We are a small firm that builds equipment to order for care homes. A group of homes wants a self-driving watch robot, with a domed base and a sensor head on a fixed pole, that patrols corridors at night and calls a carer.

1. Volume: 50 a year.
2. Size: no wider than 600 mm and no taller than 1,400 mm, and it must turn on the spot within its own width. The camera sits at least 1.1 m above the floor. The head carries 0.5 kg of sensors.
3. Mass: 35 kg at most, so that two people can lift it.
4. Travel: at least 0.7 m/s in a clear corridor, ramps of 1:12, and floor strips 5 mm high. It must hold on the ramp when stopped.
5. Stairs: it stops short of them, driving ahead or backward.
6. People: within half a metre of anyone it creeps, and if it touches them it pushes with no more than 150 N.
7. Stopping: a stop button 0.8 to 1.1 m above the floor, and no movement afterwards until someone resets it. Staff must be able to wheel it away by hand, also when it has run down.
8. Power: 25.6 V nominal, 54 W on average, 8 hours on a charge. A carer changes the battery without tools.
9. Dock: it charges on our floor dock, which has two sprung contacts 44 mm apart. They rise to 25 mm and yield to 15 mm.
10. Cleaning: wiped daily with disinfectant, with no open joint between base and pole.
11. Cost: parts and labour under €6,000 each, and tooling under €12,000 in all.
12. Making: we have an assembly bench, a lathe and a mill. Local suppliers do casting, sheet metal, printing, laminating, moulding, plastics forming, extrusion, spinning, coating and circuit boards.

**Design reasoning**

**What a corridor asks of the drives**

I size the drives at the 35 kg limit. A 1:12 ramp pulls with 35 × 9.81 × 0.083 = 28 N. A start at 2 m/s² needs 70 N. On 150 mm wheels that is 1.1 and 2.6 N m per wheel. My mass budget is 27 kg; the pieces add up to nearer 30 kg before wiring, still to be weighed.

**Six wheels under a round body**

To turn within its own width, the robot needs its driven axle under the middle of a round body. An axle at the rear would swing the front out. Four 50 mm casters stand in pairs ahead and behind, 64 mm to each side and 179 mm from the axle. Their sweep then ends 236 mm from the middle, inside the 238 mm radius of the bottom plate.

Fixed drive wheels would hang free when the casters cross a strip, so the drives are sprung. Two independent arms would let the body roll, because the casters stand only 128 mm apart. A cross bar therefore joins the arms into one cradle, and the drive wheels, 400 mm apart, steady the body. The price is that a strip met at an angle unloads one wheel.

**Keeping grip**

The cradle pivots 160 mm ahead of the axle and 49 mm above the floor. Traction therefore changes the wheel load by only 49/160, or 0.3 of itself. Each spring is 24 mm short of its free length at 1.3 N/mm, so it gives 31 N. The pair acts 222 mm from the pivot and adds 62 × 222/160 = 86 N at the wheels. With the cradle's own weight I estimate 140 N on both wheels, which at a friction of 0.6 gives 84 N of grip. Polyurethane buffers end the travel at 4 degrees up and 4.5 down, or 11 and 12.6 mm at the axle.

**Motors that only turn**

Each wheel has a 24 V, 50 W motor with a 30:1 planetary gearhead, rated at 3 N m and 100 rpm, with 6 N m at peak. That gives π × 0.15 × 100/60 = 0.79 m/s. The spring-applied brake holds 0.1 × 30 = 3 N m at the wheel. Two 6001 bearings carry the axle, with the tyre's middle plane between their centres. An Oldham coupling takes up the offset, so the gearhead carries torque and no wheel load. The milled aluminium arm holds gearhead and bearing housing on one bore.

**A skin that is also the bumper**

A separate bumper ring would feel only what touches it low down. I let the whole shell float instead. It stands on four rubber mounts of 4 N/mm each and swings about an acetal ring near the pole's top. After 8 mm its rim meets the bottom plate. Plunger switches feel the shell at front and rear, and two strip switches lie in the rim.

A floating shell can't carry the head. A 50 × 2 mm aluminium mast does that, inside a 68 mm sleeve that belongs to the shell. At 35 kg the robot tips sideways under about 43 N at 1.2 m, which bends the mast by 36 N m at the mouth of its socket: 36,000/3,480 = 10 MPa.

**Seeing the floor in time**

On a wet floor the drive wheels brake with about 50 N, or 1.7 m/s² at 30 kg. From 0.79 m/s that takes 190 mm, plus some 70 mm of delay. Three depth sensors in the dome look 30 degrees down, and the middle one's field is centred on the floor 560 mm ahead of the axle, 380 mm beyond the caster pivots. Backward the robot keeps to 0.3 m/s, because there it has only the floor-edge sensors under the rim. These reach 310 to 316 mm from the middle. Seven ultrasonic sensors and two radars watch for obstacles.

**Battery, stop circuit and leads**

A 24 Ah lithium iron phosphate pack holds 614 Wh. With a tenth kept back it runs 553/54 = 10.2 hours when new. It is replaced once it holds only 80 %, which still gives 442/54 = 8.2 hours; a 20 Ah pack would fall short of 8 hours after losing about 6 %. Its 32 round cells of 6 Ah lie nested in 142 × 173 × 114 mm, within a case of 160 × 180 × 120 mm. The pack slides out through a rear hatch held by magnets, behind a plate with two thumb screws.

The stop button and a watchdog drop a safety relay, which only the reset button closes again. A hold-to-release button feeds the brakes straight from the battery, on its own fuse. The reserve of 2.4 Ah at 0.5 A gives 4.8 hours of release, and 3.8 hours when the pack is due for replacement.

Motor leads rise through grommets with slack for the swing. Head and button leads run up inside the mast, with a coiled service loop. The dome's leads end in one plug behind the hatch.

**What fifty a year allows**

An injection mould for a 504 mm dome would use up the tooling money. The dome is vacuum formed in ABS on one tool, and its foot leans in 3 degrees for release. Drawing the neck in the same sheet would make it 470 mm deep, so the dome stops 382 mm up. A sintered PA12 neck and a sawn ABS tube are bonded on, then filled and painted with it.

Hatch, head cover, shell brackets and sensor holders are also sintered and need no tools. Only the rim has a mould of its own, since a closed rubber ring leaves no joint for disinfectant to creep into.

Plates and caster brackets are laser cut. The bottom plate is 5 mm steel, because its weight is useful low down; the deck is aluminium. Motors, casters, sensors, computer, relay and battery are bought.

**Building it and getting back in**

The drive units are built on the bench and joined by the cross bar. The cradle goes on the bottom plate, followed by casters, posts, battery tray and deck. The mast is wired while the deck is open. The finished shell comes down over it, then ring, head and buttons. Through the hatch the mast is clamped, with a feeler gauge setting the gap under the head.

For service, the head cover, the buttons, one plug and four screws come off, and the shell slides up the mast.

**Check**

- Size: met, 520 mm wide and 1,260 mm high. The camera is at 1,220 mm. The head's devices as drawn weigh 52 g; I need the list of sensors to show that 0.5 kg fits.
- Turning on the spot: met; the axle is central.
- Mass: met by estimate, 27 to 30 kg before wiring.
- Speed: met, 0.79 m/s.
- Ramp: met, 1.1 N m per wheel against 3 N m from motor and brake, and 28 N against about 50 N of grip in the wet.
- 5 mm strips: missed from a standstill in the wet. A caster pair carrying 80 N needs 80 × 15/20 = 60 N, against 80 N from the motors at rated torque but only about 50 N of wet grip. Larger casters or stronger springs must be worked out, then tested, also on strips met at an angle.
- Stairs: to be tested. Ahead it stops in 260 mm and looks at least 350 mm beyond the casters; backward it stops in 40 mm and looks 140 mm beyond them.
- Touch: to be tested. At 0.1 m/s a touch 300 mm up would use the shell's full travel, which there means 128 × 1,028/775 = 170 N. The controller therefore lets the robot creep at no more than 0.04 m/s, and it stops 1.8 mm after a shell switch opens. Even 500 mm up the mounts then give only 1.6 + 1.8 × 1,028/575 = 4.8 mm, and the push is 16 × 4.8 × 1,028/575 = 137 N. Rubber commonly varies by more than the 9 % left, so the mounts' stiffness must be measured. Touched higher up, the robot tilts back over its trailing casters, 0.2 m from the middle, before it pushes harder: 35 × 9.81 × 0.2/0.5 = 137 N at most.
- Stop button: met, at 950 mm, with a separate reset.
- Wheeling by hand: missed once the reserve is drained, otherwise to be tested. The brakes release while a pack with its reserve is fitted, but the push that it takes to turn the gearheads is not known; their maker must give the back-driving torque. With the pack out or its reserve drained, the brakes stay on, so they need a hand release.
- Power: met, 25.6 V and 10.2 hours at 54 W with a new pack, 8.2 hours with one due for replacement.
- Battery change: met, no tools.
- Dock: missed. The contacts fit, 44 mm apart and 21 mm above the floor, but leaving fails if a caster swings inward: it comes to within 19 mm of the centre line, and the contacts stand 44/2 = 22 mm from it. The rear casters must clear the dock's whole width. The brief doesn't give that width, so I need it before I can work out their new place, and leaving must then be tested.
- Cleaning: joint met; the paint's resistance is to be tested. The open 2 mm gap behind the buttons' saddle needs a soft seal.
- Cost: not costed. The formed dome, the toolless sintered parts and the single rubber mould serve it, but suppliers' prices must be set against the €6,000 and the €12,000.

A weak spot I can't accept: at 27 kg and with the casters swivelled inward, 27 × 9.81 × 0.146 = 39 N m tips the robot sideways, about 32 N at the head. Fore and aft it nods on its springs sooner. The pole is no walking aid, but residents will reach for it. Drive wheels and casters must move outward in a base of up to 600 mm, with ballast low down within the 35 kg; the pull it then stands must be tested, and stopping, touch and strips worked out anew.

The model that follows doesn't have the wider base, its ballast, the casters' new place, the brakes' hand release or the buttons' seal yet. I won't release it until all five are in, strips and cost are worked out and the open tests are passed.

design.py (build123d, millimetres) builds the pieces and their assembly, and ends with product, the parts list, where each made piece names the folder of its shop programs. Its other words: bodies: what moves as one, the first standing still; joins: how the copies of a body hold; joints: a tree, each at 0 in the pose drawn; holds_by: the pair that keeps a setting, or hand, or load; loose: taken away before the rest moves; stops: copies that meet at the end of a range; rolls: how it runs on the floor; springs: their two ends; cables: drawn only; order: each copy with the way it comes from, and how far; show: about six seconds of the product at work; along: threaded on before the wire is fixed; yearly: how many are made in a year; spec: the ratings, loads, sizes and flows of such a product; drives: what moves each axis; tools: tool points with their payload; tolerances: datums, sizes and fits that matter, by piece. Part 1 of 3:

FILE: design.py
"""Self-driving care robot: a round two-wheel base under a dome, with a sensor head on a fixed pole. It drives toward +y; the hatch is at the rear."""

import functools
from math import acos, asin, atan2, copysign, cos, degrees, hypot, radians, sin, sqrt, tan

from build123d import *


# Dome: a skirt arc, a shoulder arc, a short cone and a hollow neck
RIM_D, RIM_Z, RIM_H, RIM_WALL = 520, 30, 13, 2.5
FOOT_R, FOOT_Z, LEAN = 252, 33, 3
SKIRT_ARC, SKIRT_END, SHOULDER_ARC, NECK_ARC = 1300, 8, 400, 120
WALL, BOND = 3, 0.1  # shell wall and glue line
POLE_D, NECK_Z, SEAM_Z, HEIGHT = 68, 503, 1085, 1260
CROWN_D, NECK_LAP, SPIGOT_H = 160, 10, 25  # no sheet draws so deep, so neck and pole are bonded on, and filled and painted with the dome
POLE_Z = NECK_Z + BOND

# Hatch: half widths and heights of its foot, waist and top; its edges are cut square to its chord
HATCH_EDGE, HATCH_CORNER, HATCH_GAP, HATCH_TILT = [(114, 96), (114, 230), (61, 391)], 8, 1, 25
FINGER_Z, FINGER_W, FINGER_L = 361, 29, 28
FINGER_UNDER, FINGER_SINK = 12, 5.5  # how far the recess runs on under its lip, and how far its axis lies under the skin there
LEDGE, LAP, SEAT_T, FOAM_T, TAPE_W, TAPE_T, EAR_D = 9, 14, 4, 1.5, 12, 0.8, 30  # hatch seat
MAGNET_T, MAGNET_ROWS = 3, [(8, 20, 377), (10, 25, 125)]  # diameter, angle from the hatch's middle and height

# What stands in the dome's front; bearings count from straight ahead, to the left
SONAR_Z, SONAR_BEARINGS, SONAR_D, SONAR_HOLE = 130, (-60, -36, -12, 12, 36, 60), 18, 23
UPPER_SONAR_Z = 370  # it looks up ahead of the pole, for table tops and bed frames
HOLDER_SEAT, HOLDER_BACK = 2, 7  # depths under the skin
DEPTH_Z, DEPTH_BEARINGS, DEPTH_DIP = 190, (24, 0, -24), 30  # depth sensors: their fields meet the floor from 380 on, their middles at 560
DEPTH_HOLE, HOOD_H, LENS_PROUD = 26, 9, 3.5
STRIP_ARC, STRIP_BEARINGS, STRIP_Z, STRIP_HOLE = 176, (278, 262), 38, 3.5  # the front and the rear strip switch, and their leads

# The shell floats: it stands on four rubber mounts and swings about the ring at the pole's top, until its rim meets the bottom plate.
SHELL_R, SHELL_BEARINGS, SHELL_W = 222, (56, 124, 236, 304), 32  # shell brackets
PIP_Z, PIP_PITCH, PIP_HOLE = 39.5, 24, 3  # each is located in two holes of the dome, behind the rim
MOUNT_D, MOUNT_L, MOUNT_STUD, MOUNT_THREAD = 16, 25, 8, 6
NECK_BORE, SEAM_GAP, SADDLE_GAP = 59.8, 0.5, 2  # its room to swing round the mast, under the head and behind the buttons' saddle
FEELER_X, FEELER_H, FEELER_GAP, FEELER_SCREWS, FEELER_SLOT = 30, 10, 1, (-68, -54), (162, 192)  # shell switches; their screws count from the tip

# Buttons, on the pole's front: the stop button, with the reset button above it and the brake release below
BUTTON_Z, BUTTON_PITCH, BUTTON_THREAD, BUTTON_DEEP, BUTTON_WAY, BUTTON_PLUG = 950, 32, 16, 28, 24, 7
SADDLE_L, SADDLE_W, SADDLE_PITCH, SADDLE_PIN_D, SADDLE_BACK = 132, 36, 104, 8, POLE_D / 2 + SADDLE_GAP
BUTTON_Y, SLEEVE_SLOT = SADDLE_BACK + 3.5, (120, 28)

# Head
HEAD_L, HEAD_TOP_D, HEAD_STRAIGHT, HEAD_EDGE = HEIGHT - SEAM_Z, 60, 85, 8
SLOT_Z, SLOT_L, SLOT_W, SLOT_BEARING = 1158, 54, 4, 12
SLOTS = 5
HEAD_BORE, HEAD_SCREW_BEARINGS = 61.6, (-50, 0, 50)
CAMERA_Z, WINDOW_D, WINDOW_Y, WINDOW_T = 1220, 20, 30, 1
MESH_Z, MESH_L, MESH_T, MESH_GAP = 1127, 62, 0.5, 2
SPINE_W, SPINE_FRONT, SPINE_BACK, SPINE_TOP, CARRIER_T, PLUG_L = 44, -3, -8, 1242, 10, 30
SPEAKER_Z, UNIT_PITCH, CAMERA_Y, MIC_AT, COAX_AT = 1152, 28, 6, (-11, 1183), (11, 1183)
HEAD_SOCKET_Y, HEAD_PLUG_L = 9, 37  # the head's one plug, in the mast's top

# Chassis
PLATE_D, PLATE_Z, PLATE_T = 476, 30, 5  # its edge stops the shell after 8
GEARHEAD_NOTCH = 30  # its width; the cradle hangs on its buffers with the gearmotors clear of the plate
DECK_D, DECK_Z, DECK_REAR, NOTCH_W, NOTCH_Y = 380, 245, -135, 64, 138
PLATE_TOP, DECK_TOP = PLATE_Z + PLATE_T, DECK_Z + PLATE_T
POST_D, POST_X, POST_Y, POST_THREAD = 20, 105, 128, 14
RADAR_R, RADAR_BEARINGS, RADAR_PITCH, RADAR_H, FOOT_T = 205, (140, 220), 34, 30, 2  # they look backward through the dome's wall
CONTACT_AT, CONTACT_D, CONTACT_HEAD, CONTACT_L = [(22, -92), (-22, -92)], 24, 5, 26  # the dock passes between the casters
INSULATOR_T, INSULATOR_D, INSULATOR_L, LUG_T, NUT_H = 4, 10, 2.3, 0.8, 4.7

# Floor-edge sensors: they look out under the rim and meet the floor 315 from the middle, outside each tyre and ahead of each caster
CLIFF_AT = [(177, 86, 64), (8, 207, 40)]  # screw and bearing of the two in each quarter
CLIFF_SEAT, CLIFF_REACH, CLIFF_SEAT_W, CLIFF_DIP, CLIFF_BODY = 11, 23, 16, 20, (12, 8, 10)  # seat and lens count from the screw

# Casters: a pair at each end, as far out as the rim allows, under a flat bracket that stands on three spacers and carries two posts
CASTER_X, CASTER_Y, CASTER_H, CASTER_D, CASTER_TRAIL, CASTER_PITCH, CASTER_PLATE = 64, 179, 70, 50, 20, 38, 2.5
CASTER_HOLE, CASTER_MOUTH, MIDDLE_SPACER_Y = 96, 76, 186
BRACKET_EDGE = [(18, 199), (22, 208), (92, 208), (117, 138), (117, 118), (48, 118), (22, 160)]  # half of its outline
CASTER_SPACER_L, BRACKET_TOP = CASTER_H - PLATE_TOP, CASTER_H + PLATE_T
POST_L = DECK_Z - BRACKET_TOP

# Drive unit; the X sizes count outward from the robot's middle
WHEEL_D, WHEEL_W, TRACK, TYRE_SEAT, TYRE_BORE, WHEEL_BORE = 150, 35, 400, 130, 126, 120
RIB_W, RIB_H = 6, 2  # the rib that keeps the tyre from walking off
AXLE_Z = WHEEL_D / 2
MOTOR_D, MOTOR_L, GEARHEAD_L, PILOT_D, GEAR_PCD = 52, 142, 42, 32, 45  # face of a 52 mm planetary gearhead
MOTOR_RPM, RATIO, RATED_NM, PEAK_NM, BRAKE_NM = 3000, 30, 3, 6, 0.1  # the brake sits on the motor's shaft
SHAFT_D, SHAFT_L, SLIP, KEY, KEY_SEAT, KEYWAY_TO = 12, 17, 0.03, 4, 2.5, 7.8  # keys DIN 6885
ARM_X, ARM_T = 146, 20
BEARING_D, BEARING_W, SPACER_D, SPACER_L = 28, 8, 16, 6  # bearings 6001
FLANGE_X, FLANGE_D, FLANGE_T, SPIGOT_L, HOUSING_D, LIP_T = ARM_X + ARM_T, 56, 6, 4, 35, 3
LIP_D, GUARD_D, LEAD_IN_D, OUTER_SPACER_D, OUTER_SPACER_L = 24, 17, 28.5, BEARING_D - 0.1, SPACER_L - 0.05
BEARING_X = [184, 184 + BEARING_W + SPACER_L]
LIP_X = BEARING_X[1] + BEARING_W
CLIP_D, CLIP_T, GROOVE_W = 29.4, 1.2, 1.3  # circlip DIN 472 28
WEB_X, HUB_X, HUB_D, WEB_HOLES, WEB_HOLE_D, WEB_PCD = LIP_X + SPACER_L, 232, 26, 6, 22, 80
AXLE_X, AXLE_END, COLLAR_T, AXLE_THREAD = 168, HUB_X - 0.5, 2, 12
AXLE_KEYS = [(175, 10), (222, 14)]  # middle and length
COUPLING_X, COUPLING_D, COUPLING_L, COUPLING_DEEP = 149.5, 25, 32, 13.7  # an Oldham coupling, which takes 0.2 of offset
BEARING_FIT, BUSH_FIT, DOWEL_FIT = 0.01, 0.04, 0.02  # interference of inner rings, bushes and dowels

# Suspension: a cross bar joins both arms into one cradle, so that the wheels rise and fall together and the body cannot roll.
# Its long, low pivot turns only 0.3 of the traction into wheel load. Places on the arm are measured from the axle, forward and up.
PIVOT_Y, PIVOT_Z, BUMP, DROOP, SPRING_Y, DROOP_Y = 160, 49, 4, 4.5, -62, 50
PIVOT_AT, TAIL_Y, TAIL_TOP, NOSE_R, ARM_FILLET = (PIVOT_Y, PIVOT_Z - AXLE_Z), -74, -14, 12, 12
ARM_UNDER, ARM_TOP = [(0, -16), (62, -16), (88, -32)], [(120, 12), (0, 12)]
BAR_AT, BAR_W, BAR_H, BAR_SCREW_PITCH, BAR_DOWEL_PITCH, BAR_THREAD = (104, -11), 20, 40, 12, 30, 17
SPRING_D, SPRING_WIRE, SPRING_COILS, SPRING_FREE, SPRING_L, CUP_D, CUP_L = 16, 1.5, 13, 90, 66, 16.6, 4
SEAT_D, PEG_D, PEG_L, BUFFER_D, BUFFER_L, BUFFER_STUD = 20, 12, 35, 10, 15, 6
SPRING_Z = AXLE_Z + TAIL_TOP - CUP_L
SEAT_Z = SPRING_Z + SPRING_L
SHOULDER_L, WASHER_T, BUSH_D, BUSH_L, BUSH_FLANGE, END_FLOAT = 30, 2, 16, 12, 2, 0.4  # shoulder screw ISO 7379 12 x 30
BLOCK_W, BLOCK_L, BLOCK_TOP, BLOCK_PITCH, BLOCK_THREAD, DOWEL_D, DOWEL_L, DOWEL_DEEP = 24, 40, 12, (12, 29), 13, 4, 12, 8
BLOCK_X = ARM_X - WASHER_T - END_FLOAT - BUSH_FLANGE - BLOCK_W / 2

# Battery and its tray
BATTERY, BATTERY_Y, PAD_T, PAD_SQUEEZE = (160, 180, 120), -30, 4, 1.25
BATTERY_ROOM = 10  # on each side, as it passes the hatch seat
SHEET_T, TRAY_Z, TRAY_W, LIP_H, LIP_L = 3, 115, 168, 30, 140
FLARE, FLARE_L, FLARE_H = 25, 20, 16  # the lips' rear ends lead the battery in
TRAY_L, BATTERY_Z = BATTERY[1] + 2 * (PAD_T - PAD_SQUEEZE), TRAY_Z + SHEET_T
LEGS_W, ARCH_W, ARCH_Z, TRAY_FOOT, TRAY_PITCH = 150, 102, 84, 24, (126, 214)
STOP_W, STOP_Z, STOP_H, STOP_PITCH, STOP_HOLE_Z, CLINCH_D = 110, 88, 72, 80, 98, 6.4
PAD, PAD_Z = (100, 32), 140

# Mast
MAST_D, MAST_WALL, MAST_TOP, SLEEVE_WALL = 50, 2, 1116, 2
SOCKET_D, SOCKET_H, SOCKET_DEEP, SOCKET_BORE, SOCKET_WAY = 76, 105, 100, 50.2, 40
SOCKET_FLANGE_D, SOCKET_FLANGE_T, SOCKET_PCD, SOCKET_PILOT, SOCKET_PILOT_L = 110, 12, 90, 46, 3
WAY_D, WAY_H, PIN_H, PIN_FLAT, GRIP_BORE = 20, 30, 68, 36, 9.5  # cable opening and cross pin
PINCH_X, PINCH_H, PINCH_FLAT, PINCH_W, PINCH_THREAD = 31.5, 93, 10, 14, 12
SLIT_W, SLIT_R, SLIT_REACH, CROSS_H = 2, 31.5, 52.5, 78  # width and radius of the saw, its distance from the axis, and the cross slit
MAST_FLOAT = 2  # the mast is let down until the head sits on a feeler gauge on the sleeve, and clamped there
MAST_Z, PLUG_SCREW_Z = DECK_TOP + SOCKET_H - SOCKET_DEEP + MAST_FLOAT, MAST_TOP - 7
RING_BORE, RING_D, RING_L, RING_STEP_D, RING_STEP_L, RING_INSET = 50.3, 63.7, 14, 61.2, 18, 2
COIL_Z, COIL_R, COIL_PITCH, COIL_TURNS = 720, 16, 36, 2  # the leads' service loop, which gives 140

# On the deck
BOARD_AT, BOARD, BOARD_T, BOARD_PITCH, STANDOFF_L = (-118, 0), (100, 120), 1.6, (90, 110), 10
BOARD_Z = DECK_TOP + STANDOFF_L
SOCKETS = {"supply": (42, -2), "relay contact": (42, 22), "left motor": (-26, 52), "right motor": (14, 52), "relay signals": (43, -22), "serial": (43, -39),
           "left encoder": (-43, -16), "right encoder": (-43, -35), "front floor": (-20, -53), "rear floor": (-6, -53), "charger": (8, -53),
           "sonar": (27, -53), "brake contact": (-43, 19), "release supply": (-43, 29), "release button": (-43, 39)}
COMPUTER_AT, COMPUTER_PITCH, CONVERTER_AT, RELAY_AT, TERMINALS_AT, EAR_PITCH, EAR_T = (125, 0), (56, 96), (48, 98), (-50, 98), (86, -86), 68, 3
GROMMET_AT, GROMMET_HOLE = [(-120, 88), (-120, -88), (143, -92)], 26
PANEL_Y, PANEL_W, PANEL_H, PANEL_FOOT, PANEL_PITCH, PANEL_SCREW_Y = -128, 134, 62, 26, 114, -112
PANEL_ROW, FUSE_X, SWITCH_X, JACK_X, LOOM_X, PANEL_THREAD, LOOM_THREAD = 36, -40, -6, 21, 44, 22, 16

# Cable ties on adhesive mounts: x, y, and the turn of the cables' way from +y
TIE_BASE, TIE_BORE, TIE_H = 19, 10, 7
PLATE_TIES = {"encoders": (-60, -56, 90), "dock": (110, -66, -90)}
DECK_TIES = {"battery": (-82, -112, 0), "return": (-20, -86, -90)}
CORNERS = {f"{along} {across}": (side, end) for along, end in (("front", 1), ("rear", -1)) for across, side in (("right", 1), ("left", -1))}
CASTER_TIES = {f"{name} caster": (side * CASTER_X, end * CASTER_Y, -side * (90 + 45 * end)) for name, (side, end) in CORNERS.items()}
MOTOR_TIE = (0, 130)  # x and height on the front stop
DOME_TIES = {"sonar": (66, 200, 0), "upper sonar": (0, 320, 0), "front strip": (STRIP_BEARINGS[0], 110, 0), "rear strip": (STRIP_BEARINGS[1], 110, 0),
             "side": (268, 185, -90), "loom": (240, 185, -90), "riser": (226, 240, 0)}  # bearing, height and turn

CLEAR = {3: 3.4, 4: 4.5, 5: 5.5, 6: 6.6}
PITCH = {3: 0.5, 4: 0.7, 5: 0.8, 6: 1, 10: 1.5}
UP, DOWN = (Align.CENTER, Align.CENTER, Align.MIN), (Align.CENTER, Align.CENTER, Align.MAX)
FLIP, SIDES = Rot(180, 0, 0), (1, -1)


def polar(centre, radius, angle):
    return centre[0] + radius * cos(radians(angle)), centre[1] + radius * sin(radians(angle))


def four(centre, pitch):
    return [(centre[0] + i * pitch[0] / 2, centre[1] + j * pitch[1] / 2) for i in SIDES for j in SIDES]


def two(centre, pitch, angle=0):
    return [polar(centre, i * pitch / 2, angle) for i in SIDES]


def circle_of(diameter, count, start=45):
    return [polar((0, 0), diameter / 2, start + 360 * k / count) for k in range(count)]


SKIRT_CENTRE = polar((FOOT_R, FOOT_Z), -SKIRT_ARC, LEAN)
SHOULDER_CENTRE = polar(SKIRT_CENTRE, SKIRT_ARC - SHOULDER_ARC, SKIRT_END)
NECK_CENTRE = polar((POLE_D / 2, NECK_Z), NECK_ARC, LEAN)
ACROSS, RISE = NECK_CENTRE[0] - SHOULDER_CENTRE[0], NECK_CENTRE[1] - SHOULDER_CENTRE[1]
CONE_LEAN = degrees(atan2(RISE, ACROSS) - acos((SHOULDER_ARC + NECK_ARC) / hypot(ACROSS, RISE)))

POSTS = four((0, 0), (2 * POST_X, 2 * POST_Y))
CASTERS = [(side * CASTER_X, end * CASTER_Y) for side, end in CORNERS.values()]
CASTER_SCREWS = [p for centre in CASTERS for p in four(centre, (CASTER_PITCH, CASTER_PITCH))]
CASTER_SPACERS = POSTS + two((0, 0), 2 * MIDDLE_SPACER_Y, 90)
BLOCK_HOLES = four((0, 0), BLOCK_PITCH)  # screws on one diagonal, dowels on the other
BLOCK_SCREWS, DOWELS = [[(side * BLOCK_X + x, PIVOT_Y + y) for side in SIDES for x, y in holes] for holes in (BLOCK_HOLES[::3], BLOCK_HOLES[1:3])]
BAR_SCREWS, BAR_DOWELS = two(BAR_AT, BAR_SCREW_PITCH, 90), two(BAR_AT, BAR_DOWEL_PITCH, 90)
TRAY_SCREWS = [two((0, BATTERY_Y + end * TRAY_PITCH[1] / 2), TRAY_PITCH[0]) for end in SIDES]  # in the bottom plate, and in the rear caster bracket
SEATS, DROOPS = [[(side * (ARM_X + ARM_T / 2), y) for side in SIDES] for y in (SPRING_Y, DROOP_Y)]
CLIFF_SPOTS = [(side * x, end * y, -side * (90 + end * (b - 90))) for end in SIDES for side in (-1, 1) for x, y, b in CLIFF_AT[::-side]]  # from left to right
CLIFF_SCREWS = [(x, y) for x, y, _ in CLIFF_SPOTS]
RADAR_SCREWS = [p for b in RADAR_BEARINGS for p in two(polar((0, 0), RADAR_R, 90 + b), RADAR_PITCH, b)]
SHELL_SCREWS = [polar((0, 0), SHELL_R, 90 + b) for b in SHELL_BEARINGS]
SOCKET_SCREWS = circle_of(SOCKET_PCD, 4)
STANDOFFS = four(BOARD_AT, BOARD_PITCH)
UNIT_SCREWS = four(COMPUTER_AT, COMPUTER_PITCH) + [p for at in (CONVERTER_AT, RELAY_AT, TERMINALS_AT) for p in two(at, EAR_PITCH)]
PANEL_SCREWS = two((0, PANEL_SCREW_Y), PANEL_PITCH)
PLATE_THREADS = {5: TRAY_SCREWS[0], 4: DROOPS, 3: CLIFF_SCREWS + RADAR_SCREWS}
BRACKET_THREADS = {6: [(0, MIDDLE_SPACER_Y)], 5: CASTER_SCREWS[:8] + [(-x, -y) for x, y in TRAY_SCREWS[1]]}
DECK_THREADS = {4: UNIT_SCREWS + PANEL_SCREWS, 3: STANDOFFS}
PLATE_DRILLED = {DOWEL_D + 0.2: DOWELS}
HATCH_PLANE = Plane(origin=(0, 0, 0), x_dir=(1, 0, 0), z_dir=(0, -cos(radians(HATCH_TILT)), sin(radians(HATCH_TILT))))


# ---------------------------------------------------------------- features and places


def skin(z, inset=0):
    """Radius and lean of the dome at a height below its neck."""
    low = z < polar(SKIRT_CENTRE, SKIRT_ARC - inset, SKIRT_END)[1]
    centre, arc = (SKIRT_CENTRE, SKIRT_ARC - inset) if low else (SHOULDER_CENTRE, SHOULDER_ARC - inset)
    lean = degrees(asin((z - centre[1]) / arc))
    return polar(centre, arc, lean)[0], lean


def on_dome(bearing, z):
    """A place on the dome's skin: Z points out of it, Y down its slope."""
    radius, lean = skin(z)
    return Rot(0, 0, bearing) * Pos(0, radius, z) * Rot(lean - 90, 0, 0)


def radial(bearing, radius, z):
    """A place round the pole: Z points out, Y down."""
    return Rot(0, 0, bearing) * Pos(0, radius, z) * Rot(-90, 0, 0)


def on_axle(side, x):
    """A place on the wheels' axis: Z points outward, X up."""
    return Plane(origin=(side * x, 0, AXLE_Z), x_dir=(0, 0, 1), z_dir=(side, 0, 0)).location


def on_pivot(side, x):
    return Pos(0, *PIVOT_AT) * on_axle(side, x)


def on_panel(x):
    return Pos(x, PANEL_Y, DECK_TOP + PANEL_ROW) * Rot(90, 0, 0)


def on_stop(end, x=0, z=0, out=0):
    """A place on the tray's front (1) or rear (-1) legs: Z points away from the battery, Y up."""
    return Plane(origin=(x, BATTERY_Y + end * (TRAY_L / 2 + out), z), x_dir=(-end, 0, 0), z_dir=(0, end, 0)).location


def at(points, z):
    return [Pos(x, y, z) for x, y in points]


def round_bar(diameter, start, end, mode=Mode.ADD):
    with Locations((0, 0, min(start, end))):
        Cylinder(diameter / 2, abs(end - start), align=UP, mode=mode)


def bore(diameter, start, end):
    round_bar(diameter, start, end, Mode.SUBTRACT)


def blind_thread(size, depth):
    """A tapped hole down from the current places, drilled three pitches deeper."""
    bore(size, 0, -depth)
    bore(size - PITCH[size], 0, -depth - 3 * PITCH[size])


def rims(builder, *wanted):
    """The round edges on the Z axis with these (diameter, z)."""
    circles = builder.edges().filter_by(GeomType.CIRCLE)
    return [e for e in circles for d, z in wanted if abs(2 * e.radius - d) < 0.01 and (e.arc_center - Vector(0, 0, z)).length < 0.01]


def keyway(start, end):
    with Locations((0, 0, start)):
        Box(KEYWAY_TO, KEY, end - start, align=(Align.MIN, Align.CENTER, Align.MIN), mode=Mode.SUBTRACT)


def bent_strip(corners, thickness):
    """The section of bent sheet along its middle line; the inside radius is one thickness."""
    with BuildSketch(mode=Mode.PRIVATE) as section:
        with BuildLine(mode=Mode.PRIVATE) as middle:
            FilletPolyline(*corners, radius=1.5 * thickness)
        trace(middle.edges(), line_width=thickness)
    return section.sketch


@functools.cache
def dome_body(inset=0, past=2):
    """All that lies more than inset under the dome's skin; it runs on past the foot and the neck."""
    foot, knee = (polar(SKIRT_CENTRE, SKIRT_ARC - inset, lean) for lean in (LEAN, SKIRT_END))
    shoulder = polar(SHOULDER_CENTRE, SHOULDER_ARC - inset, CONE_LEAN)
    neck, top = (polar(NECK_CENTRE, -NECK_ARC - inset, lean) for lean in (CONE_LEAN, LEAN))
    low, high = polar(foot, -past, 90 + LEAN), polar(top, past, 90 + LEAN)
    with BuildPart(mode=Mode.PRIVATE) as body:
        with BuildSketch(Plane.XZ):
            with BuildLine():
                Polyline((0, low[1]), low, foot)
                RadiusArc(foot, knee, inset - SKIRT_ARC)
                RadiusArc(knee, shoulder, inset - SHOULDER_ARC)
                Line(shoulder, neck)
                RadiusArc(neck, top, NECK_ARC + inset)
                Polyline(top, high, (0, high[1]), (0, low[1]))
            make_face()
        revolve()
    return body.part


@functools.cache
def hatch_outline(grow=0):
    """The hatch's edge as seen square to its chord."""

    def seen(x, z):
        spot = HATCH_PLANE.to_local_coords(Vector(x, -sqrt(skin(z)[0] ** 2 - x * x), z))
        return spot.X, spot.Y

    foot, waist, top = HATCH_EDGE
    with BuildSketch(mode=Mode.PRIVATE) as outline:
        with BuildLine():
            for side in SIDES:
                ThreePointArc(*[seen(side * x, z) for x, z in HATCH_EDGE])
            for x, z in (foot, top):
                ThreePointArc(seen(-x, z), seen(0, z), seen(x, z))
        make_face()
        fillet(outline.vertices(), HATCH_CORNER)
        if grow:
            offset(amount=grow, kind=Kind.INTERSECTION)
    return outline.sketch


@functools.cache
def hatch_prism(grow):
    with BuildPart(mode=Mode.PRIVATE) as prism:
        with BuildSketch(HATCH_PLANE.offset(FOOT_R / 2)):
            add(hatch_outline(grow))
        extrude(amount=FOOT_R)
    return prism.part


@functools.cache
def dome_patch(grow, outer, inner):
    """The layer between two depths under the skin, within the hatch's edge grown by so much."""
    with BuildPart(mode=Mode.PRIVATE) as patch:
        add(hatch_prism(grow))
        add(dome_body(outer), mode=Mode.INTERSECT)
        add(dome_body(inner, 4), mode=Mode.SUBTRACT)
    return patch.part


MAGNETS = [(d, on_dome(180 + side * angle, z)) for d, angle, z in MAGNET_ROWS for side in SIDES]
SONARS = [on_dome(b, SONAR_Z) for b in SONAR_BEARINGS] + [on_dome(0, UPPER_SONAR_Z)]
STRIP_LEADS = [on_dome(b, STRIP_Z) for b in STRIP_BEARINGS]
PIPS = [radial(b, sqrt(skin(PIP_Z)[0] ** 2 - x * x), PIP_Z) * Pos(x, 0, 0) for b in SHELL_BEARINGS for x, _ in two((0, 0), PIP_PITCH)]
DEPTHS = [on_dome(b, DEPTH_Z) for b in DEPTH_BEARINGS]
DEPTH_LENS = Pos(0, LENS_PROUD, LENS_PROUD) * Rot(-DEPTH_DIP - skin(DEPTH_Z)[1], 0, 0)  # from the dome's skin; Z is the middle of the field
DOME_HOLES = [(SONARS, SONAR_HOLE), (DEPTHS, DEPTH_HOLE), (STRIP_LEADS, STRIP_HOLE), (PIPS, PIP_HOLE)]
BUTTON = radial(0, 0, BUTTON_Z)
BUTTON_HEIGHTS = {"stop": 0, "reset": BUTTON_PITCH, "release": -BUTTON_PITCH}
BUTTON_SPOTS = [(0, -z) for z in BUTTON_HEIGHTS.values()]
SADDLE_PINS = two((0, 0), SADDLE_PITCH, 90)
CLIFF_LENS = Pos(0, CLIFF_REACH, 0) * Rot(-90 - CLIFF_DIP, 0, 0)  # from its holder's screw; Z is the beam
CLIFFS = [Pos(x, y, PLATE_TOP) * Rot(0, 0, b) for x, y, b in CLIFF_SPOTS]
ENDS = [Rot(0, 0, 0), Rot(0, 0, 180)]
FEELERS = [end * Pos(FEELER_X, sqrt(skin(BRACKET_TOP + FEELER_H, depth + FEELER_GAP)[0] ** 2 - FEELER_X**2), BRACKET_TOP)
           for end, depth in zip(ENDS, (WALL, WALL + TAPE_T + SEAT_T))]  # the front one feels the dome's wall, the rear one the hatch seat
RADARS = [Rot(0, 0, b) * Pos(0, RADAR_R, PLATE_TOP) for b in RADAR_BEARINGS]
TIES = {**{name: Pos(x, y, z) * Rot(0, 0, turn)
           for ties, z in ((PLATE_TIES, PLATE_TOP), (DECK_TIES, DECK_TOP), (CASTER_TIES, BRACKET_TOP)) for name, (x, y, turn) in ties.items()},
        "motors": on_stop(1, *MOTOR_TIE, SHEET_T),
        **{name: on_dome(bearing, z) * Pos(0, 0, -WALL - 2 * BOND) * FLIP * Rot(0, 0, turn) for name, (bearing, z, turn) in DOME_TIES.items()}}


# ---------------------------------------------------------------- the skin


def make_dome():
    with BuildPart() as dome:
        add(dome_body())
        add(dome_body(WALL, 4), mode=Mode.SUBTRACT)
        split(bisect_by=Plane.XY.offset(FOOT_Z))
        bore(CROWN_D, 0, HEIGHT)
        add(hatch_prism(HATCH_GAP / 2), mode=Mode.SUBTRACT)
        for places, hole in DOME_HOLES:
            with Locations(*places):
                Hole(hole / 2, 2 * WALL)
    return dome.part


def make_neck():
    """It fills the dome's crown and laps under its edge; the spigot carries the sleeve, and a funnel finds the mast."""
    spigot = POLE_D - 2 * SLEEVE_WALL - 2 * BOND
    with BuildPart() as neck:
        add(dome_body())
        round_bar(CROWN_D - 2 * BOND, FOOT_Z, NECK_Z, Mode.INTERSECT)
        with BuildPart():
            add(dome_body(WALL + BOND))
            round_bar(CROWN_D + 2 * NECK_LAP, FOOT_Z, NECK_Z, Mode.INTERSECT)
        add(dome_body(2 * WALL, 4), mode=Mode.SUBTRACT)
        with BuildPart(mode=Mode.SUBTRACT):
            add(dome_body(WALL, 4))
            round_bar(CROWN_D - 2 * NECK_LAP, FOOT_Z, NECK_Z, Mode.INTERSECT)
        round_bar(POLE_D - 1, NECK_Z - NECK_LAP, NECK_Z)
        round_bar(spigot, NECK_Z, NECK_Z + SPIGOT_H)
        bore(NECK_BORE, FOOT_Z, HEIGHT)
        with Locations((0, 0, NECK_Z - NECK_LAP)):
            Cone(POLE_D / 2 - WALL, NECK_BORE / 2, NECK_LAP - WALL, align=UP, mode=Mode.SUBTRACT)
        chamfer(rims(neck, (spigot, NECK_Z + SPIGOT_H)), 1)
    return neck.part


def laid_flat(part):
    """A piece of the hatch, with its chord level."""
    with BuildPart() as flat:
        add(HATCH_PLANE.location.inverse() * part)
    return flat.part


def make_hatch():
    with BuildPart() as hatch:
        add(dome_patch(-HATCH_GAP / 2, 0, WALL))

        # Magnet bosses
        for d, place in MAGNETS:
            with Locations(place):
                round_bar(d + 5, -1.5, -WALL - MAGNET_T)
                bore(d + 0.2, -WALL, -WALL - MAGNET_T)

        # Finger recess: a scoop that runs on under its upper lip
        lip = on_dome(180, FINGER_Z)
        finger = lip * Pos(0, 0, -FINGER_SINK) * Rot(degrees(atan2(FINGER_SINK, FINGER_L)), 0, 0)
        with BuildPart():
            add(finger * scoop(WALL))
            add(dome_body(WALL / 2), mode=Mode.INTERSECT)
        with BuildPart(mode=Mode.SUBTRACT):
            add(finger * scoop(0))
            with Locations(lip * Pos(0, 0, -WALL - 0.5)):
                Box(2 * FINGER_W, FINGER_L, FINGER_W, align=(Align.CENTER, Align.MAX, Align.MIN), mode=Mode.SUBTRACT)
    return laid_flat(hatch.part)


def scoop(wall):
    length, radius = hypot(FINGER_L, FINGER_SINK) + wall, hypot(FINGER_W / 2, FINGER_SINK) + wall
    with BuildPart(mode=Mode.PRIVATE) as body:
        with BuildSketch(Plane.YZ):
            Ellipse(length, radius)
            Rectangle(2 * length, 2 * radius, align=Align.MIN, mode=Mode.INTERSECT)
            Rectangle(FINGER_UNDER + wall, radius, align=(Align.MAX, Align.MIN))
        revolve(axis=Axis.Y)
    return body.part


def make_hatch_seat():
    """A frame taped behind the opening, with a ledge for the foam and four ears for magnets."""
    with BuildPart() as seat:
        add(dome_patch(LAP, WALL + TAPE_T, WALL + TAPE_T + SEAT_T))
        add(hatch_prism(-LEDGE), mode=Mode.SUBTRACT)
        add(dome_patch(0, 1, WALL + FOAM_T), mode=Mode.SUBTRACT)
        for d, place in MAGNETS:
            with Locations(place):
                round_bar(EAR_D, -WALL - MAGNET_T - 0.2, -WALL - 2 * MAGNET_T - 2.2)
                bore(d + 7, 0, -WALL - MAGNET_T - 0.2)
                bore(d + 0.2, 0, -WALL - 2 * MAGNET_T - 0.2)
        with Locations((0, 0, BATTERY_Z - BATTERY_ROOM)):  # the lower ears end beside the battery's way
            Box(BATTERY[0] + 2 * BATTERY_ROOM, RIM_D, BATTERY[2] + 2 * BATTERY_ROOM, align=UP, mode=Mode.SUBTRACT)
    return laid_flat(seat.part)


def make_seat_tape():
    with BuildPart() as tape:
        add(dome_patch(LAP, WALL, WALL + TAPE_T))
        add(hatch_prism(LAP - TAPE_W), mode=Mode.SUBTRACT)
    return tape.part


def make_hatch_foam():
    with BuildPart() as foam:
        add(dome_patch(-1, WALL, WALL + FOAM_T))
        add(hatch_prism(-6), mode=Mode.SUBTRACT)
    return foam.part


def holder(z):
    """Bonded behind a hole of the dome at that height: a spigot in the hole, and two flat faces for a flange and a nut."""
    with BuildPart() as ring:
        round_bar(SONAR_HOLE + 14, 0, -HOLDER_BACK)
        add(on_dome(0, z).inverse() * dome_body(WALL + BOND), mode=Mode.INTERSECT)
        round_bar(SONAR_HOLE - 0.5, -HOLDER_SEAT, -HOLDER_BACK)
        Hole((SONAR_D + 0.4) / 2, 2 * HOLDER_BACK)
    return ring.part


def make_sonar_holder():
    return holder(SONAR_Z)


def make_upper_sonar_holder():
    return holder(UPPER_SONAR_Z)


def make_depth_sensor_holder():
    """Bonded behind a hole of the dome; its hood stands out of the hole, and holds the sensor dipped against a lip."""
    (width, height, depth), spigot = CLIFF_BODY, DEPTH_HOLE - 0.5
    with BuildPart() as pod:
        round_bar(DEPTH_HOLE + 14, 0, -HOLDER_BACK)
        add(on_dome(0, DEPTH_Z).inverse() * dome_body(WALL + BOND), mode=Mode.INTERSECT)
        round_bar(spigot, 0, -HOLDER_BACK)
        with BuildPart() as hood:
            round_bar(spigot, 0, HOOD_H)
            fillet(rims(hood, (spigot, HOOD_H)), 5)
            split(bisect_by=Plane(DEPTH_LENS).offset(1), keep=Keep.BOTTOM)
        with Locations(DEPTH_LENS):
            Box(width + 2 * BOND, height + 2 * BOND, 3 * depth, align=DOWN, mode=Mode.SUBTRACT)
            Box(width - 3, height - 2, 4, mode=Mode.SUBTRACT)
    return pod.part


def make_button_holder():
    """A saddle that stands clear over the sleeve, on two pins that reach through to the mast; Z points forward from the pole's axis."""
    along_pole = Rot(90, 0, 0)
    with BuildPart() as saddle:
        with BuildSketch(Plane.XY.offset(BUTTON_Y)):
            SlotOverall(SADDLE_L, SADDLE_W, rotation=90)
        extrude(amount=-POLE_D / 4)
        fillet(saddle.edges().group_by(Axis.Z)[-1], 1.5)
        with Locations(along_pole):
            bore(2 * SADDLE_BACK, -SADDLE_L, SADDLE_L)
        with Locations(*SADDLE_PINS):
            round_bar(SADDLE_PIN_D, MAST_D / 4, SADDLE_BACK + 1)
            bore(CLEAR[3], 0, BUTTON_Y)
        with Locations(along_pole):
            bore(MAST_D, -SADDLE_L, SADDLE_L)
        with Locations(*BUTTON_SPOTS):
            bore(BUTTON_WAY, 0, SADDLE_BACK)
            bore(BUTTON_THREAD + 0.2, 0, BUTTON_Y)  # the 16.2 hole of IEC 60947-5-1
    return saddle.part


SHELL_Z = PLATE_TOP + MOUNT_L


def make_shell_bracket():
    """Bonded in the dome, with two pips on a leg that runs down behind the rim; its foot stands on a rubber mount, with the insert at the origin."""
    place, nose, leg, low = Pos(0, SHELL_R, SHELL_Z).inverse(), MOUNT_D / 2, 20, 2 - MOUNT_L
    with BuildPart() as bracket:
        with BuildSketch(Plane.YZ):
            Polygon((-nose, 0), (leg, 0), (leg, low), (30, low), (30, 40), (18, 40), (-nose, 12), align=None)
        extrude(amount=SHELL_W / 2, both=True)
        with BuildSketch(Plane.XY.offset(low)):
            Circle(nose)
            Polygon((nose, 0), (SHELL_W / 2, 12), (SHELL_W / 2, 30), (-SHELL_W / 2, 30), (-SHELL_W / 2, 12), (-nose, 0), align=None)
        extrude(amount=40 - low, mode=Mode.INTERSECT)
        add(place * dome_body(WALL + BOND), mode=Mode.INTERSECT)
        with BuildPart(mode=Mode.SUBTRACT):
            with Locations((0, 0, 12)):
                Box(SHELL_W - 8, 60, 40, align=UP)
            add(place * dome_body(WALL + BOND + 4), mode=Mode.INTERSECT)
        with Locations(*[place * Rot(0, 0, -SHELL_BEARINGS[0]) * pip for pip in PIPS[:2]]):
            round_bar(PIP_HOLE - 0.3, -0.8, -2 * WALL)
        bore(6, 0, 10)
    return bracket.part


RIM_CENTRE = (RIM_D / 2 - RIM_H / 2, RIM_Z + RIM_H / 2)


def rim_section(hollow=True):
    """A round bead with a lip against the dome, and a channel that goes under the dome's edge."""
    inner = FOOT_R - WALL - 0.4
    with BuildSketch(mode=Mode.PRIVATE) as section:
        with Locations(RIM_CENTRE):
            Circle(RIM_H / 2)
        with Locations((inner - RIM_WALL, RIM_Z)):
            Rectangle(RIM_CENTRE[0] - inner + RIM_WALL, FOOT_Z - RIM_Z, align=Align.MIN)
            Rectangle(RIM_WALL, 5.5, align=Align.MIN)
        lip = polar((FOOT_R + 0.05, FOOT_Z), RIM_H, 90 + LEAN)
        Polygon((inner, FOOT_Z), (FOOT_R + 0.05, FOOT_Z), lip, (inner - 5, lip[1]), (inner - 5, RIM_Z + 5.5), (inner, RIM_Z + 5.5), align=None,
                mode=Mode.SUBTRACT)
        if hollow:
            with Locations(RIM_CENTRE):
                Circle(RIM_H / 2 - RIM_WALL - 0.5, mode=Mode.SUBTRACT)
    return section.sketch


def make_rim():
    with BuildPart() as rim:
        revolve(Plane.XZ * rim_section())
    return rim.part


def make_strip_switch():
    with BuildPart() as strip:
        with BuildSketch(Plane.XZ):
            with Locations(RIM_CENTRE):
                Circle(RIM_H / 2 - RIM_WALL - 0.55)
            split(bisect_by=Plane.YZ.offset(FOOT_R + 0.1))
        revolve(revolution_arc=STRIP_ARC)
    return strip.part


SLEEVE_L = SEAM_Z - SEAM_GAP - POLE_Z


def make_pole_sleeve():
    with BuildPart() as sleeve:
        round_bar(POLE_D, 0, SLEEVE_L)
        Hole(POLE_D / 2 - SLEEVE_WALL)
        with BuildSketch(radial(0, 0, BUTTON_Z - POLE_Z)):  # behind the buttons' saddle
            SlotOverall(*SLEEVE_SLOT, rotation=90)
        extrude(amount=POLE_D, mode=Mode.SUBTRACT)
    return sleeve.part


HEAD_SCREW_Z = MAST_TOP + CARRIER_T / 2


def make_head_cover():
    with BuildPart() as cover:
        with BuildSketch(Plane.XZ) as outline:
            with BuildLine():
                Polyline((HEAD_TOP_D / 2, HEAD_L), (0, HEAD_L), (0, 0), (POLE_D / 2, 0), (POLE_D / 2, HEAD_STRAIGHT))
                TangentArc((POLE_D / 2, HEAD_STRAIGHT), (HEAD_TOP_D / 2, HEAD_L), tangent=(0, 1))
            make_face()
            fillet(outline.vertices().group_by(Axis.Y)[-1].sort_by(Axis.X)[-1], HEAD_EDGE)
        revolve()
        with BuildSketch(Plane.XZ) as room:
            Polygon((0, 0), (HEAD_BORE / 2, 0), (HEAD_BORE / 2, MESH_Z + MESH_L + 3 - SEAM_Z), (HEAD_TOP_D / 2 - WALL, HEAD_L - WALL), (0, HEAD_L - WALL),
                    align=None)
            fillet(room.vertices().group_by(Axis.Y)[-1].sort_by(Axis.X)[-1], HEAD_EDGE - WALL)
        revolve(mode=Mode.SUBTRACT)
        chamfer(rims(cover, (HEAD_BORE, 0)), 0.8)
        with BuildSketch(*[radial(180 + SLOT_BEARING + 360 * (k + 0.5) / SLOTS, POLE_D / 2, SLOT_Z - SEAM_Z) for k in range(SLOTS)]):
            SlotOverall(SLOT_L, SLOT_W, rotation=90)
        extrude(amount=-2 * WALL, mode=Mode.SUBTRACT)
        with Locations(radial(0, WINDOW_Y, CAMERA_Z - SEAM_Z)):  # camera window
            bore(WINDOW_D + 0.3, 0, 2 * WALL)
            bore(WINDOW_D - 4, 0, -2 * WALL)
        with Locations(*[radial(b, POLE_D / 2 - 0.2, HEAD_SCREW_Z - SEAM_Z) for b in HEAD_SCREW_BEARINGS]):
            CounterSinkHole(CLEAR[3] / 2, 1.12 * 3, 2 * WALL, 90)
    return cover.part


def make_slot_mesh():
    middle = (HEAD_BORE - MESH_T) / 2
    with BuildPart() as mesh:
        with BuildSketch(Plane.XZ):
            with Locations((middle, 0)):
                Rectangle(MESH_T, MESH_L, align=(Align.CENTER, Align.MIN))
        revolve(revolution_arc=360 - degrees(MESH_GAP / middle))
    return mesh.part


def make_camera_window():
    with BuildPart() as window:
        round_bar(WINDOW_D, 0, WINDOW_T)
    return window.part


# ---------------------------------------------------------------- mast and head


def on_spine(x, y, z):
    """A place in the head: Z points forward."""
    return Pos(x, y, z) * Rot(-90, 0, 0)


def make_head_carrier():
    """A plug for the mast with the head's socket in its floor, a flange for the cover and a spine for speaker, microphone, camera and aerial;
    its origin is the mast's top."""
    local, height = Pos(0, 0, -MAST_TOP), SPINE_TOP - MAST_TOP
    plug = MAST_D - 2 * MAST_WALL - 0.4
    with BuildPart() as carrier:
        round_bar(plug, -PLUG_L, 0)
        round_bar(RING_STEP_D, 0, CARRIER_T)
        chamfer(rims(carrier, (plug, -PLUG_L), (RING_STEP_D, CARRIER_T)), 1)
        with Locations((0, HEAD_SOCKET_Y, 0)):
            bore(LOOM_THREAD + 5, WALL - PLUG_L, CARRIER_T)
            bore(LOOM_THREAD + 0.3, -PLUG_L, 0)
        with Locations((0, SPINE_BACK, CARRIER_T)):
            Box(SPINE_W, SPINE_FRONT - SPINE_BACK, height - CARRIER_T, align=(Align.CENTER, Align.MIN, Align.MIN))
        with BuildSketch(Plane.YZ.offset(SPINE_W / 2 - WALL), Plane.YZ.offset(-SPINE_W / 2)):
            Polygon((SPINE_FRONT, CARRIER_T), (14, CARRIER_T), (SPINE_FRONT + 2, height), (SPINE_FRONT, height), align=None)
        extrude(amount=WALL)
        with Locations(*[local * on_spine(x, CAMERA_Y, z) for x, z in four((0, CAMERA_Z), (UNIT_PITCH, UNIT_PITCH))]):
            round_bar(5.5, 0, SPINE_FRONT - CAMERA_Y)
            bore(1.7, 0, -7)
        for (x, z), hole in (((0, SPEAKER_Z), 30), (MIC_AT, 9.9), (COAX_AT, 8), *[(p, 1.7) for p in four((0, SPEAKER_Z), (UNIT_PITCH, UNIT_PITCH))]):
            with Locations(local * on_spine(x, 0, z)):
                bore(hole, SPINE_BACK, SPINE_FRONT)
        with Locations(*[local * radial(b, plug / 2, PLUG_SCREW_Z) for b in PLUG_BEARINGS]):
            bore(5, 1, -9)
        with Locations(*[local * radial(b, RING_STEP_D / 2, HEAD_SCREW_Z) for b in HEAD_SCREW_BEARINGS]):
            bore(4, 1, -7)
    return carrier.part


def make_mast():
    """Its cable notch is open below, so that it stands in its socket over the leads."""
    with BuildPart() as mast:
        round_bar(MAST_D, 0, MAST_TOP - MAST_Z)
        Hole(MAST_D / 2 - MAST_WALL)
        with BuildSketch(radial(-90, 0, 0)):
            SlotCenterToCenter(2 * MAST_NOTCH[0], MAST_NOTCH[1], rotation=90)
        with BuildSketch(radial(180, 0, MAST_PIN_Z)):
            SlotCenterToCenter(2 * MAST_FLOAT, CLEAR[5], rotation=90)
        with BuildSketch(Pos(0, 0, -MAST_Z) * BUTTON):
            SlotCenterToCenter(2 * BUTTON_PITCH, BUTTON_WAY, rotation=90)
        extrude(amount=MAST_D, mode=Mode.SUBTRACT)
        with Locations(*[radial(b, MAST_D / 2, PLUG_SCREW_Z - MAST_Z) for b in PLUG_BEARINGS]):
            Hole(CLEAR[4] / 2, 8)
        with Locations(Pos(0, 0, -MAST_Z) * BUTTON), Locations(*SADDLE_PINS):
            bore(3, 0, MAST_D)
    return mast.part


MAST_NOTCH, MAST_PIN_Z, PLUG_BEARINGS = (DECK_TOP + WAY_H - MAST_Z, WAY_D + 2 * MAST_FLOAT), DECK_TOP + PIN_H - MAST_Z, (90, -90)


def make_mast_socket():
    """Both of its screws face the hatch."""
    with BuildPart() as socket:
        round_bar(SOCKET_FLANGE_D, 0, SOCKET_FLANGE_T)
        round_bar(SOCKET_D, 0, SOCKET_H)
        round_bar(SOCKET_PILOT, -SOCKET_PILOT_L, 0)
        bore(SOCKET_BORE, SOCKET_H - SOCKET_DEEP, SOCKET_H)
        Hole(SOCKET_WAY / 2)
        chamfer(rims(socket, (SOCKET_BORE, SOCKET_H), (SOCKET_D, SOCKET_H), (SOCKET_FLANGE_D, SOCKET_FLANGE_T), (SOCKET_PILOT, -SOCKET_PILOT_L)), 1)
        with Locations(*SOCKET_SCREWS):
            bore(6, 0, SOCKET_FLANGE_T)
        with Locations(radial(-90, 0, WAY_H)):
            bore(WAY_D, 0, SOCKET_D)
        with Locations(radial(180, 0, PIN_H)):
            bore(5, 0, SOCKET_D)
            bore(12, PIN_FLAT, SOCKET_D)

        # Pinch clamp: a cross slit frees two jaws, an upright slit parts them, and a screw whose head sits in a notch draws them shut
        with BuildSketch(Plane.XY.offset(CROSS_H)):
            SlotArc(Edge.make_three_point_arc((0, -SLIT_REACH), (SLIT_REACH, 0), (0, SLIT_REACH)), 2 * SLIT_R)
        extrude(amount=SLIT_W, mode=Mode.SUBTRACT)
        with BuildSketch(Plane.XZ):
            SlotArc(Edge.make_line((SLIT_REACH, PINCH_H), (SLIT_REACH, 2 * SOCKET_H)), 2 * SLIT_R)
        extrude(amount=SLIT_W / 2, both=True, mode=Mode.SUBTRACT)
        with BuildSketch(Plane.XZ.offset(PINCH_FLAT)):
            SlotArc(Edge.make_line((PINCH_X, PINCH_H), (SOCKET_D, PINCH_H)), PINCH_W)
        extrude(amount=SOCKET_D, mode=Mode.SUBTRACT)
        with Locations(Pos(PINCH_X, 0, 0) * radial(180, 0, PINCH_H)):
            bore(CLEAR[6], 0, SOCKET_D)
            blind_thread(6, PINCH_THREAD)
    return socket.part


def make_centring_ring():
    """The wide end lies in the sleeve, and is short enough to let it swing; the narrow end lies in the head."""
    with BuildPart() as ring:
        round_bar(RING_D, 0, RING_L)
        round_bar(RING_STEP_D, -RING_STEP_L, 0)
        Hole(RING_BORE / 2)
        chamfer(rims(ring, (RING_D, RING_L), (RING_BORE, RING_L), (RING_STEP_D, -RING_STEP_L), (RING_BORE, -RING_STEP_L)), 1)
        with Locations(radial(-90, 0, -RING_STEP_L / 2)):
            bore(3, 0, RING_D)
    return ring.part


# ---------------------------------------------------------------- chassis


# Open notches for the wheel, and for the arm and the gearhead as they drop: inner, rear and front edge
PLATE_NOTCHES = [((TRACK - WHEEL_W) / 2 - 5, TAIL_Y - 4, WHEEL_D / 2), (ARM_X - 3, TAIL_Y - 4, FLANGE_D / 2 + 6),
                 (ARM_X - GEARHEAD_L - 4, -GEARHEAD_NOTCH / 2, GEARHEAD_NOTCH / 2)]

def plate_blank():
    with BuildSketch(mode=Mode.PRIVATE) as blank:
        Circle(PLATE_D / 2)
        for x, rear, front in PLATE_NOTCHES:
            with Locations(*two((0, (rear + front) / 2), 2 * x + WHEEL_D)):
                Rectangle(WHEEL_D, front - rear, mode=Mode.SUBTRACT)
        fillet(blank.vertices().filter_by(lambda v: abs(v.Y) > 1), 6)

        # A notch for each floor sensor, and an open bay for each caster, which takes in the notch beside it
        for x, y, bearing in CLIFF_SPOTS:
            opened = 0 if abs(x) > CASTER_X else CLIFF_SEAT_W
            with Locations(Pos(x, y) * Rot(0, 0, bearing) * Pos(copysign(opened / 2, x * y), CLIFF_SEAT - 0.2)):
                Rectangle(CLIFF_SEAT_W + 0.4 + opened, PLATE_D / 4, align=(Align.CENTER, Align.MIN), mode=Mode.SUBTRACT)
        with Locations(*[Pos(x, y) * Rot(0, 0, degrees(atan2(-x, y))) for x, y in CASTERS]):
            Circle(CASTER_HOLE / 2, mode=Mode.SUBTRACT)
            Rectangle(CASTER_MOUTH, CASTER_HOLE, align=(Align.CENTER, Align.MIN), mode=Mode.SUBTRACT)
        fillet(blank.vertices().filter_by(lambda v: hypot(v.X, v.Y) > PLATE_D / 2 - 0.01 and abs(v.Y) > WHEEL_D / 2 + 20), 3)
        for points, hole in ((CASTER_SPACERS, CLEAR[6]), (BLOCK_SCREWS, CLEAR[5]), (CONTACT_AT, INSULATOR_D + 0.3)):
            with Locations(*points):
                Circle(hole / 2, mode=Mode.SUBTRACT)
        for point, bearing in zip(SHELL_SCREWS, SHELL_BEARINGS):
            with Locations(point):
                SlotOverall(8, CLEAR[5], rotation=90 + bearing, mode=Mode.SUBTRACT)
    return blank.sketch


def make_bottom_plate():
    with BuildPart() as plate:
        extrude(plate_blank(), PLATE_T)
        for hole, points in (*PLATE_THREADS.items(), *PLATE_DRILLED.items()):
            with Locations(*points):
                bore(hole, 0, PLATE_T)
    return plate.part


def deck_blank():
    with BuildSketch(mode=Mode.PRIVATE) as blank:
        Circle(DECK_D / 2)
        with Locations((0, DECK_REAR)):
            Rectangle(PANEL_W + 20, DECK_D, align=(Align.CENTER, Align.MAX), mode=Mode.SUBTRACT)
        with Locations((0, NOTCH_Y)):
            Rectangle(NOTCH_W, DECK_D, align=(Align.CENTER, Align.MIN), mode=Mode.SUBTRACT)
        fillet(blank.vertices().filter_by(lambda v: abs(v.Y) > 1), 8)
        for points, hole in ((POSTS + SOCKET_SCREWS + SEATS, CLEAR[6]), (GROMMET_AT, GROMMET_HOLE), ([(0, 0)], SOCKET_PILOT + 0.3)):
            with Locations(*points):
                Circle(hole / 2, mode=Mode.SUBTRACT)
    return blank.sketch


def make_deck():
    with BuildPart() as deck:
        extrude(deck_blank(), PLATE_T)
        for size, points in DECK_THREADS.items():
            with Locations(*points):
                bore(size, 0, PLATE_T)
    return deck.part


def make_post():
    with BuildPart() as post:
        round_bar(POST_D, 0, POST_L)
        chamfer(rims(post, (POST_D, 0), (POST_D, POST_L)), 0.5)
        with Locations(Pos(0, 0, POST_L), FLIP):
            blind_thread(6, POST_THREAD)
    return post.part


def make_floor_sensor_holder():
    """It lies in a notch of the bottom plate, which aims it; its screw is at the origin."""
    (width, height, depth), seat = CLIFF_BODY, CLIFF_SEAT
    with BuildPart() as seat_block:
        with BuildSketch():
            SlotCenterPoint((0, seat / 2 + 1), (0, 0), 8)
            Circle(CLEAR[3] / 2, mode=Mode.SUBTRACT)
        extrude(amount=FOOT_T)
        with Locations((0, seat, -PLATE_T)):
            Box(CLIFF_SEAT_W, depth, 2 * PLATE_T, align=(Align.CENTER, Align.MIN, Align.MIN))
        with Locations(CLIFF_LENS * Pos(0, height / 2 + BOND, -depth - BOND)):
            Box(width + 2 * BOND, 2 * height, 2 * depth, align=(Align.CENTER, Align.MAX, Align.MIN), mode=Mode.SUBTRACT)
    return seat_block.part


def bracket_blank():
    with BuildSketch(mode=Mode.PRIVATE) as blank:
        Polygon(*BRACKET_EDGE[::-1], *[(-x, y) for x, y in BRACKET_EDGE], align=None)
        fillet(blank.vertices(), 5)
        with Locations(*two((0, POST_Y), 2 * POST_X)):
            Circle(CLEAR[6] / 2, mode=Mode.SUBTRACT)
        SlotArc(Edge.make_line(*[(FEELER_X, y) for y in FEELER_SLOT]), CLEAR[4], mode=Mode.SUBTRACT)  # the shell switch is set from below, with the shell on
    return blank.sketch


def make_caster_bracket():
    """As it lies in front; the rear one is turned round, and the battery tray stands on it."""
    with BuildPart() as bracket:
        extrude(bracket_blank(), PLATE_T)
        for size, points in BRACKET_THREADS.items():
            with Locations(*points):
                bore(size, 0, PLATE_T)
    return bracket.part


def make_caster_spacer():
    with BuildPart() as spacer:
        round_bar(POST_D, 0, CASTER_SPACER_L)
        Hole(CLEAR[6] / 2)
        chamfer(spacer.edges().filter_by(GeomType.CIRCLE), 0.5)
    return spacer.part


TRAY_H, TRAY_FEET = TRAY_Z - PLATE_TOP, (0, BRACKET_TOP - PLATE_TOP)


def make_battery_tray():
    """A floor with two lips, over the motors: two front legs stand on the bottom plate, where its origin is, and a short rear one on the caster bracket."""
    floor, leg, lip = TRAY_H + SHEET_T / 2, (TRAY_L - SHEET_T) / 2, (TRAY_W - SHEET_T) / 2
    front, rear = ([(end * (TRAY_L / 2 + TRAY_FOOT), foot + SHEET_T / 2), (end * leg, foot + SHEET_T / 2), (end * leg, floor)] for end, foot in zip(SIDES, TRAY_FEET))
    with BuildPart() as tray:
        extrude(Plane.YZ * bent_strip(front + rear[::-1], SHEET_T), LEGS_W / 2, both=True)
        extrude(Plane.XZ * bent_strip([(lip, TRAY_H + LIP_H), (lip, floor), (-lip, floor), (-lip, TRAY_H + LIP_H)], SHEET_T), LIP_L / 2, both=True)
        for side in SIDES:
            knee = (side * lip, -LIP_L / 2 - SHEET_T)
            flare = bent_strip([(side * lip, 0), knee, polar(knee, FLARE_L, side * FLARE - 90)], SHEET_T)
            extrude(Pos(0, 0, TRAY_H + LIP_H - FLARE_H) * flare, FLARE_H, dir=(0, 0, 1))
        with BuildSketch(Plane.XZ):
            RectangleRounded(ARCH_W, 2 * (ARCH_Z - PLATE_TOP), 8)
        extrude(amount=-TRAY_L, mode=Mode.SUBTRACT)
        with BuildSketch(Plane.XZ):
            with Locations(*two((0, STOP_HOLE_Z - PLATE_TOP), STOP_PITCH)):
                Circle(CLINCH_D / 2)
        extrude(amount=TRAY_L, both=True, mode=Mode.SUBTRACT)
        with Locations(*four((0, 0), TRAY_PITCH)):
            bore(CLEAR[5], 0, TRAY_FEET[1] + SHEET_T)
    return tray.part


def stop_blank():
    with BuildSketch(mode=Mode.PRIVATE) as blank:
        RectangleRounded(STOP_W, STOP_H, 6, align=(Align.CENTER, Align.MIN))
        with Locations(*two((0, STOP_HOLE_Z - STOP_Z), STOP_PITCH)):
            Circle(CLEAR[5] / 2, mode=Mode.SUBTRACT)
    return blank.sketch


def make_battery_stop():
    with BuildPart() as stop:
        extrude(stop_blank(), SHEET_T)
    return stop.part


def make_battery_pad():
    with BuildPart() as pad:
        with BuildSketch():
            RectangleRounded(*PAD, 4)
        extrude(amount=PAD_T)
    return pad.part


PANEL_HOLES = [(FUSE_X, PANEL_THREAD + 0.3), (SWITCH_X, PANEL_THREAD + 0.3), (JACK_X, 8.3), (LOOM_X, LOOM_THREAD + 0.3)]  # 22.3 is the hole of IEC 60947-5-1


def make_service_panel():
    """Its origin is on the deck, under the middle of its face."""
    with BuildPart() as panel:
        extrude(Plane.YZ * bent_strip([(SHEET_T / 2, PANEL_H), (SHEET_T / 2, SHEET_T / 2), (PANEL_FOOT, SHEET_T / 2)], SHEET_T), PANEL_W / 2, both=True)
        fillet(panel.edges().filter_by(Axis.Y).group_by(Axis.Z)[-1], 8)
        for x, hole in PANEL_HOLES:
            with Locations(Pos(x, 0, PANEL_ROW) * Rot(-90, 0, 0)):
                bore(hole, 0, SHEET_T)
        with Locations(*two((0, PANEL_SCREW_Y - PANEL_Y), PANEL_PITCH)):
            bore(CLEAR[4], 0, SHEET_T)
    return panel.part


def make_charge_contact():
    with BuildPart() as contact:
        round_bar(CONTACT_D, -CONTACT_HEAD, 0)
        round_bar(5, 0, CONTACT_L)
        chamfer(rims(contact, (CONTACT_D, -CONTACT_HEAD)), 3)
        chamfer(rims(contact, (5, CONTACT_L)), 0.6)
    return contact.part


def make_insulator():
    with BuildPart() as insulator:
        round_bar(CONTACT_D, 0, INSULATOR_T)
        round_bar(INSULATOR_D, -INSULATOR_L, 0)
        Hole(CLEAR[5] / 2)
        chamfer(rims(insulator, (INSULATOR_D, -INSULATOR_L)), 0.4)
    return insulator.part


def make_drive_board():
    with BuildPart() as board:
        with BuildSketch():
            Rectangle(*BOARD)
            with Locations(*four((0, 0), BOARD_PITCH)):
                Circle(3.2 / 2, mode=Mode.SUBTRACT)
        extrude(amount=BOARD_T)
    return board.part


# ---------------------------------------------------------------- drive unit; its round pieces have Z outward, from the robot's middle


def arm_outline():
    (pivot, level), low = PIVOT_AT, -FLANGE_D / 2
    nose = [(pivot + NOSE_R, level - NOSE_R), (pivot + NOSE_R, level + NOSE_R)]
    with BuildSketch(mode=Mode.PRIVATE) as outline:
        Polygon((TAIL_Y, TAIL_TOP), (TAIL_Y, low), (0, low), *ARM_UNDER, (pivot - NOSE_R, level - NOSE_R), *nose, *ARM_TOP, (0, TAIL_TOP), align=None)
        Circle(FLANGE_D / 2)
        fillet(outline.vertices().filter_by(lambda v: TAIL_Y < v.X < pivot and abs(v.X) > 1 and abs(v.Y) > 1), ARM_FILLET)
        fillet(outline.vertices().filter_by(lambda v: v.X > pivot + NOSE_R - 1), 8)
        fillet(outline.vertices().filter_by(lambda v: v.X < TAIL_Y + 1), 2)
    return outline.sketch


def make_swing_arm():
    """The same both ways round, so that one piece serves both sides."""
    with BuildPart() as arm:
        extrude(arm_outline(), ARM_T)
        bore(PILOT_D, 0, ARM_T)
        chamfer(rims(arm, (PILOT_D, 0), (PILOT_D, ARM_T)), 0.4)
        for points, hole in ((circle_of(GEAR_PCD, 4) + BAR_SCREWS, CLEAR[5]), (BAR_DOWELS, DOWEL_D + 0.1), ([PIVOT_AT], 10)):
            with Locations(*points):
                bore(hole, 0, ARM_T)
        with Locations(Pos(SPRING_Y, TAIL_TOP, ARM_T / 2) * Rot(90, 0, 0)):
            bore(CUP_D, 0, CUP_L)
    return arm.part


BAR_ENDS = [Plane(origin=(side * ARM_X, 0, 0), x_dir=(0, 0, 1), z_dir=(side, 0, 0)).location for side in SIDES]
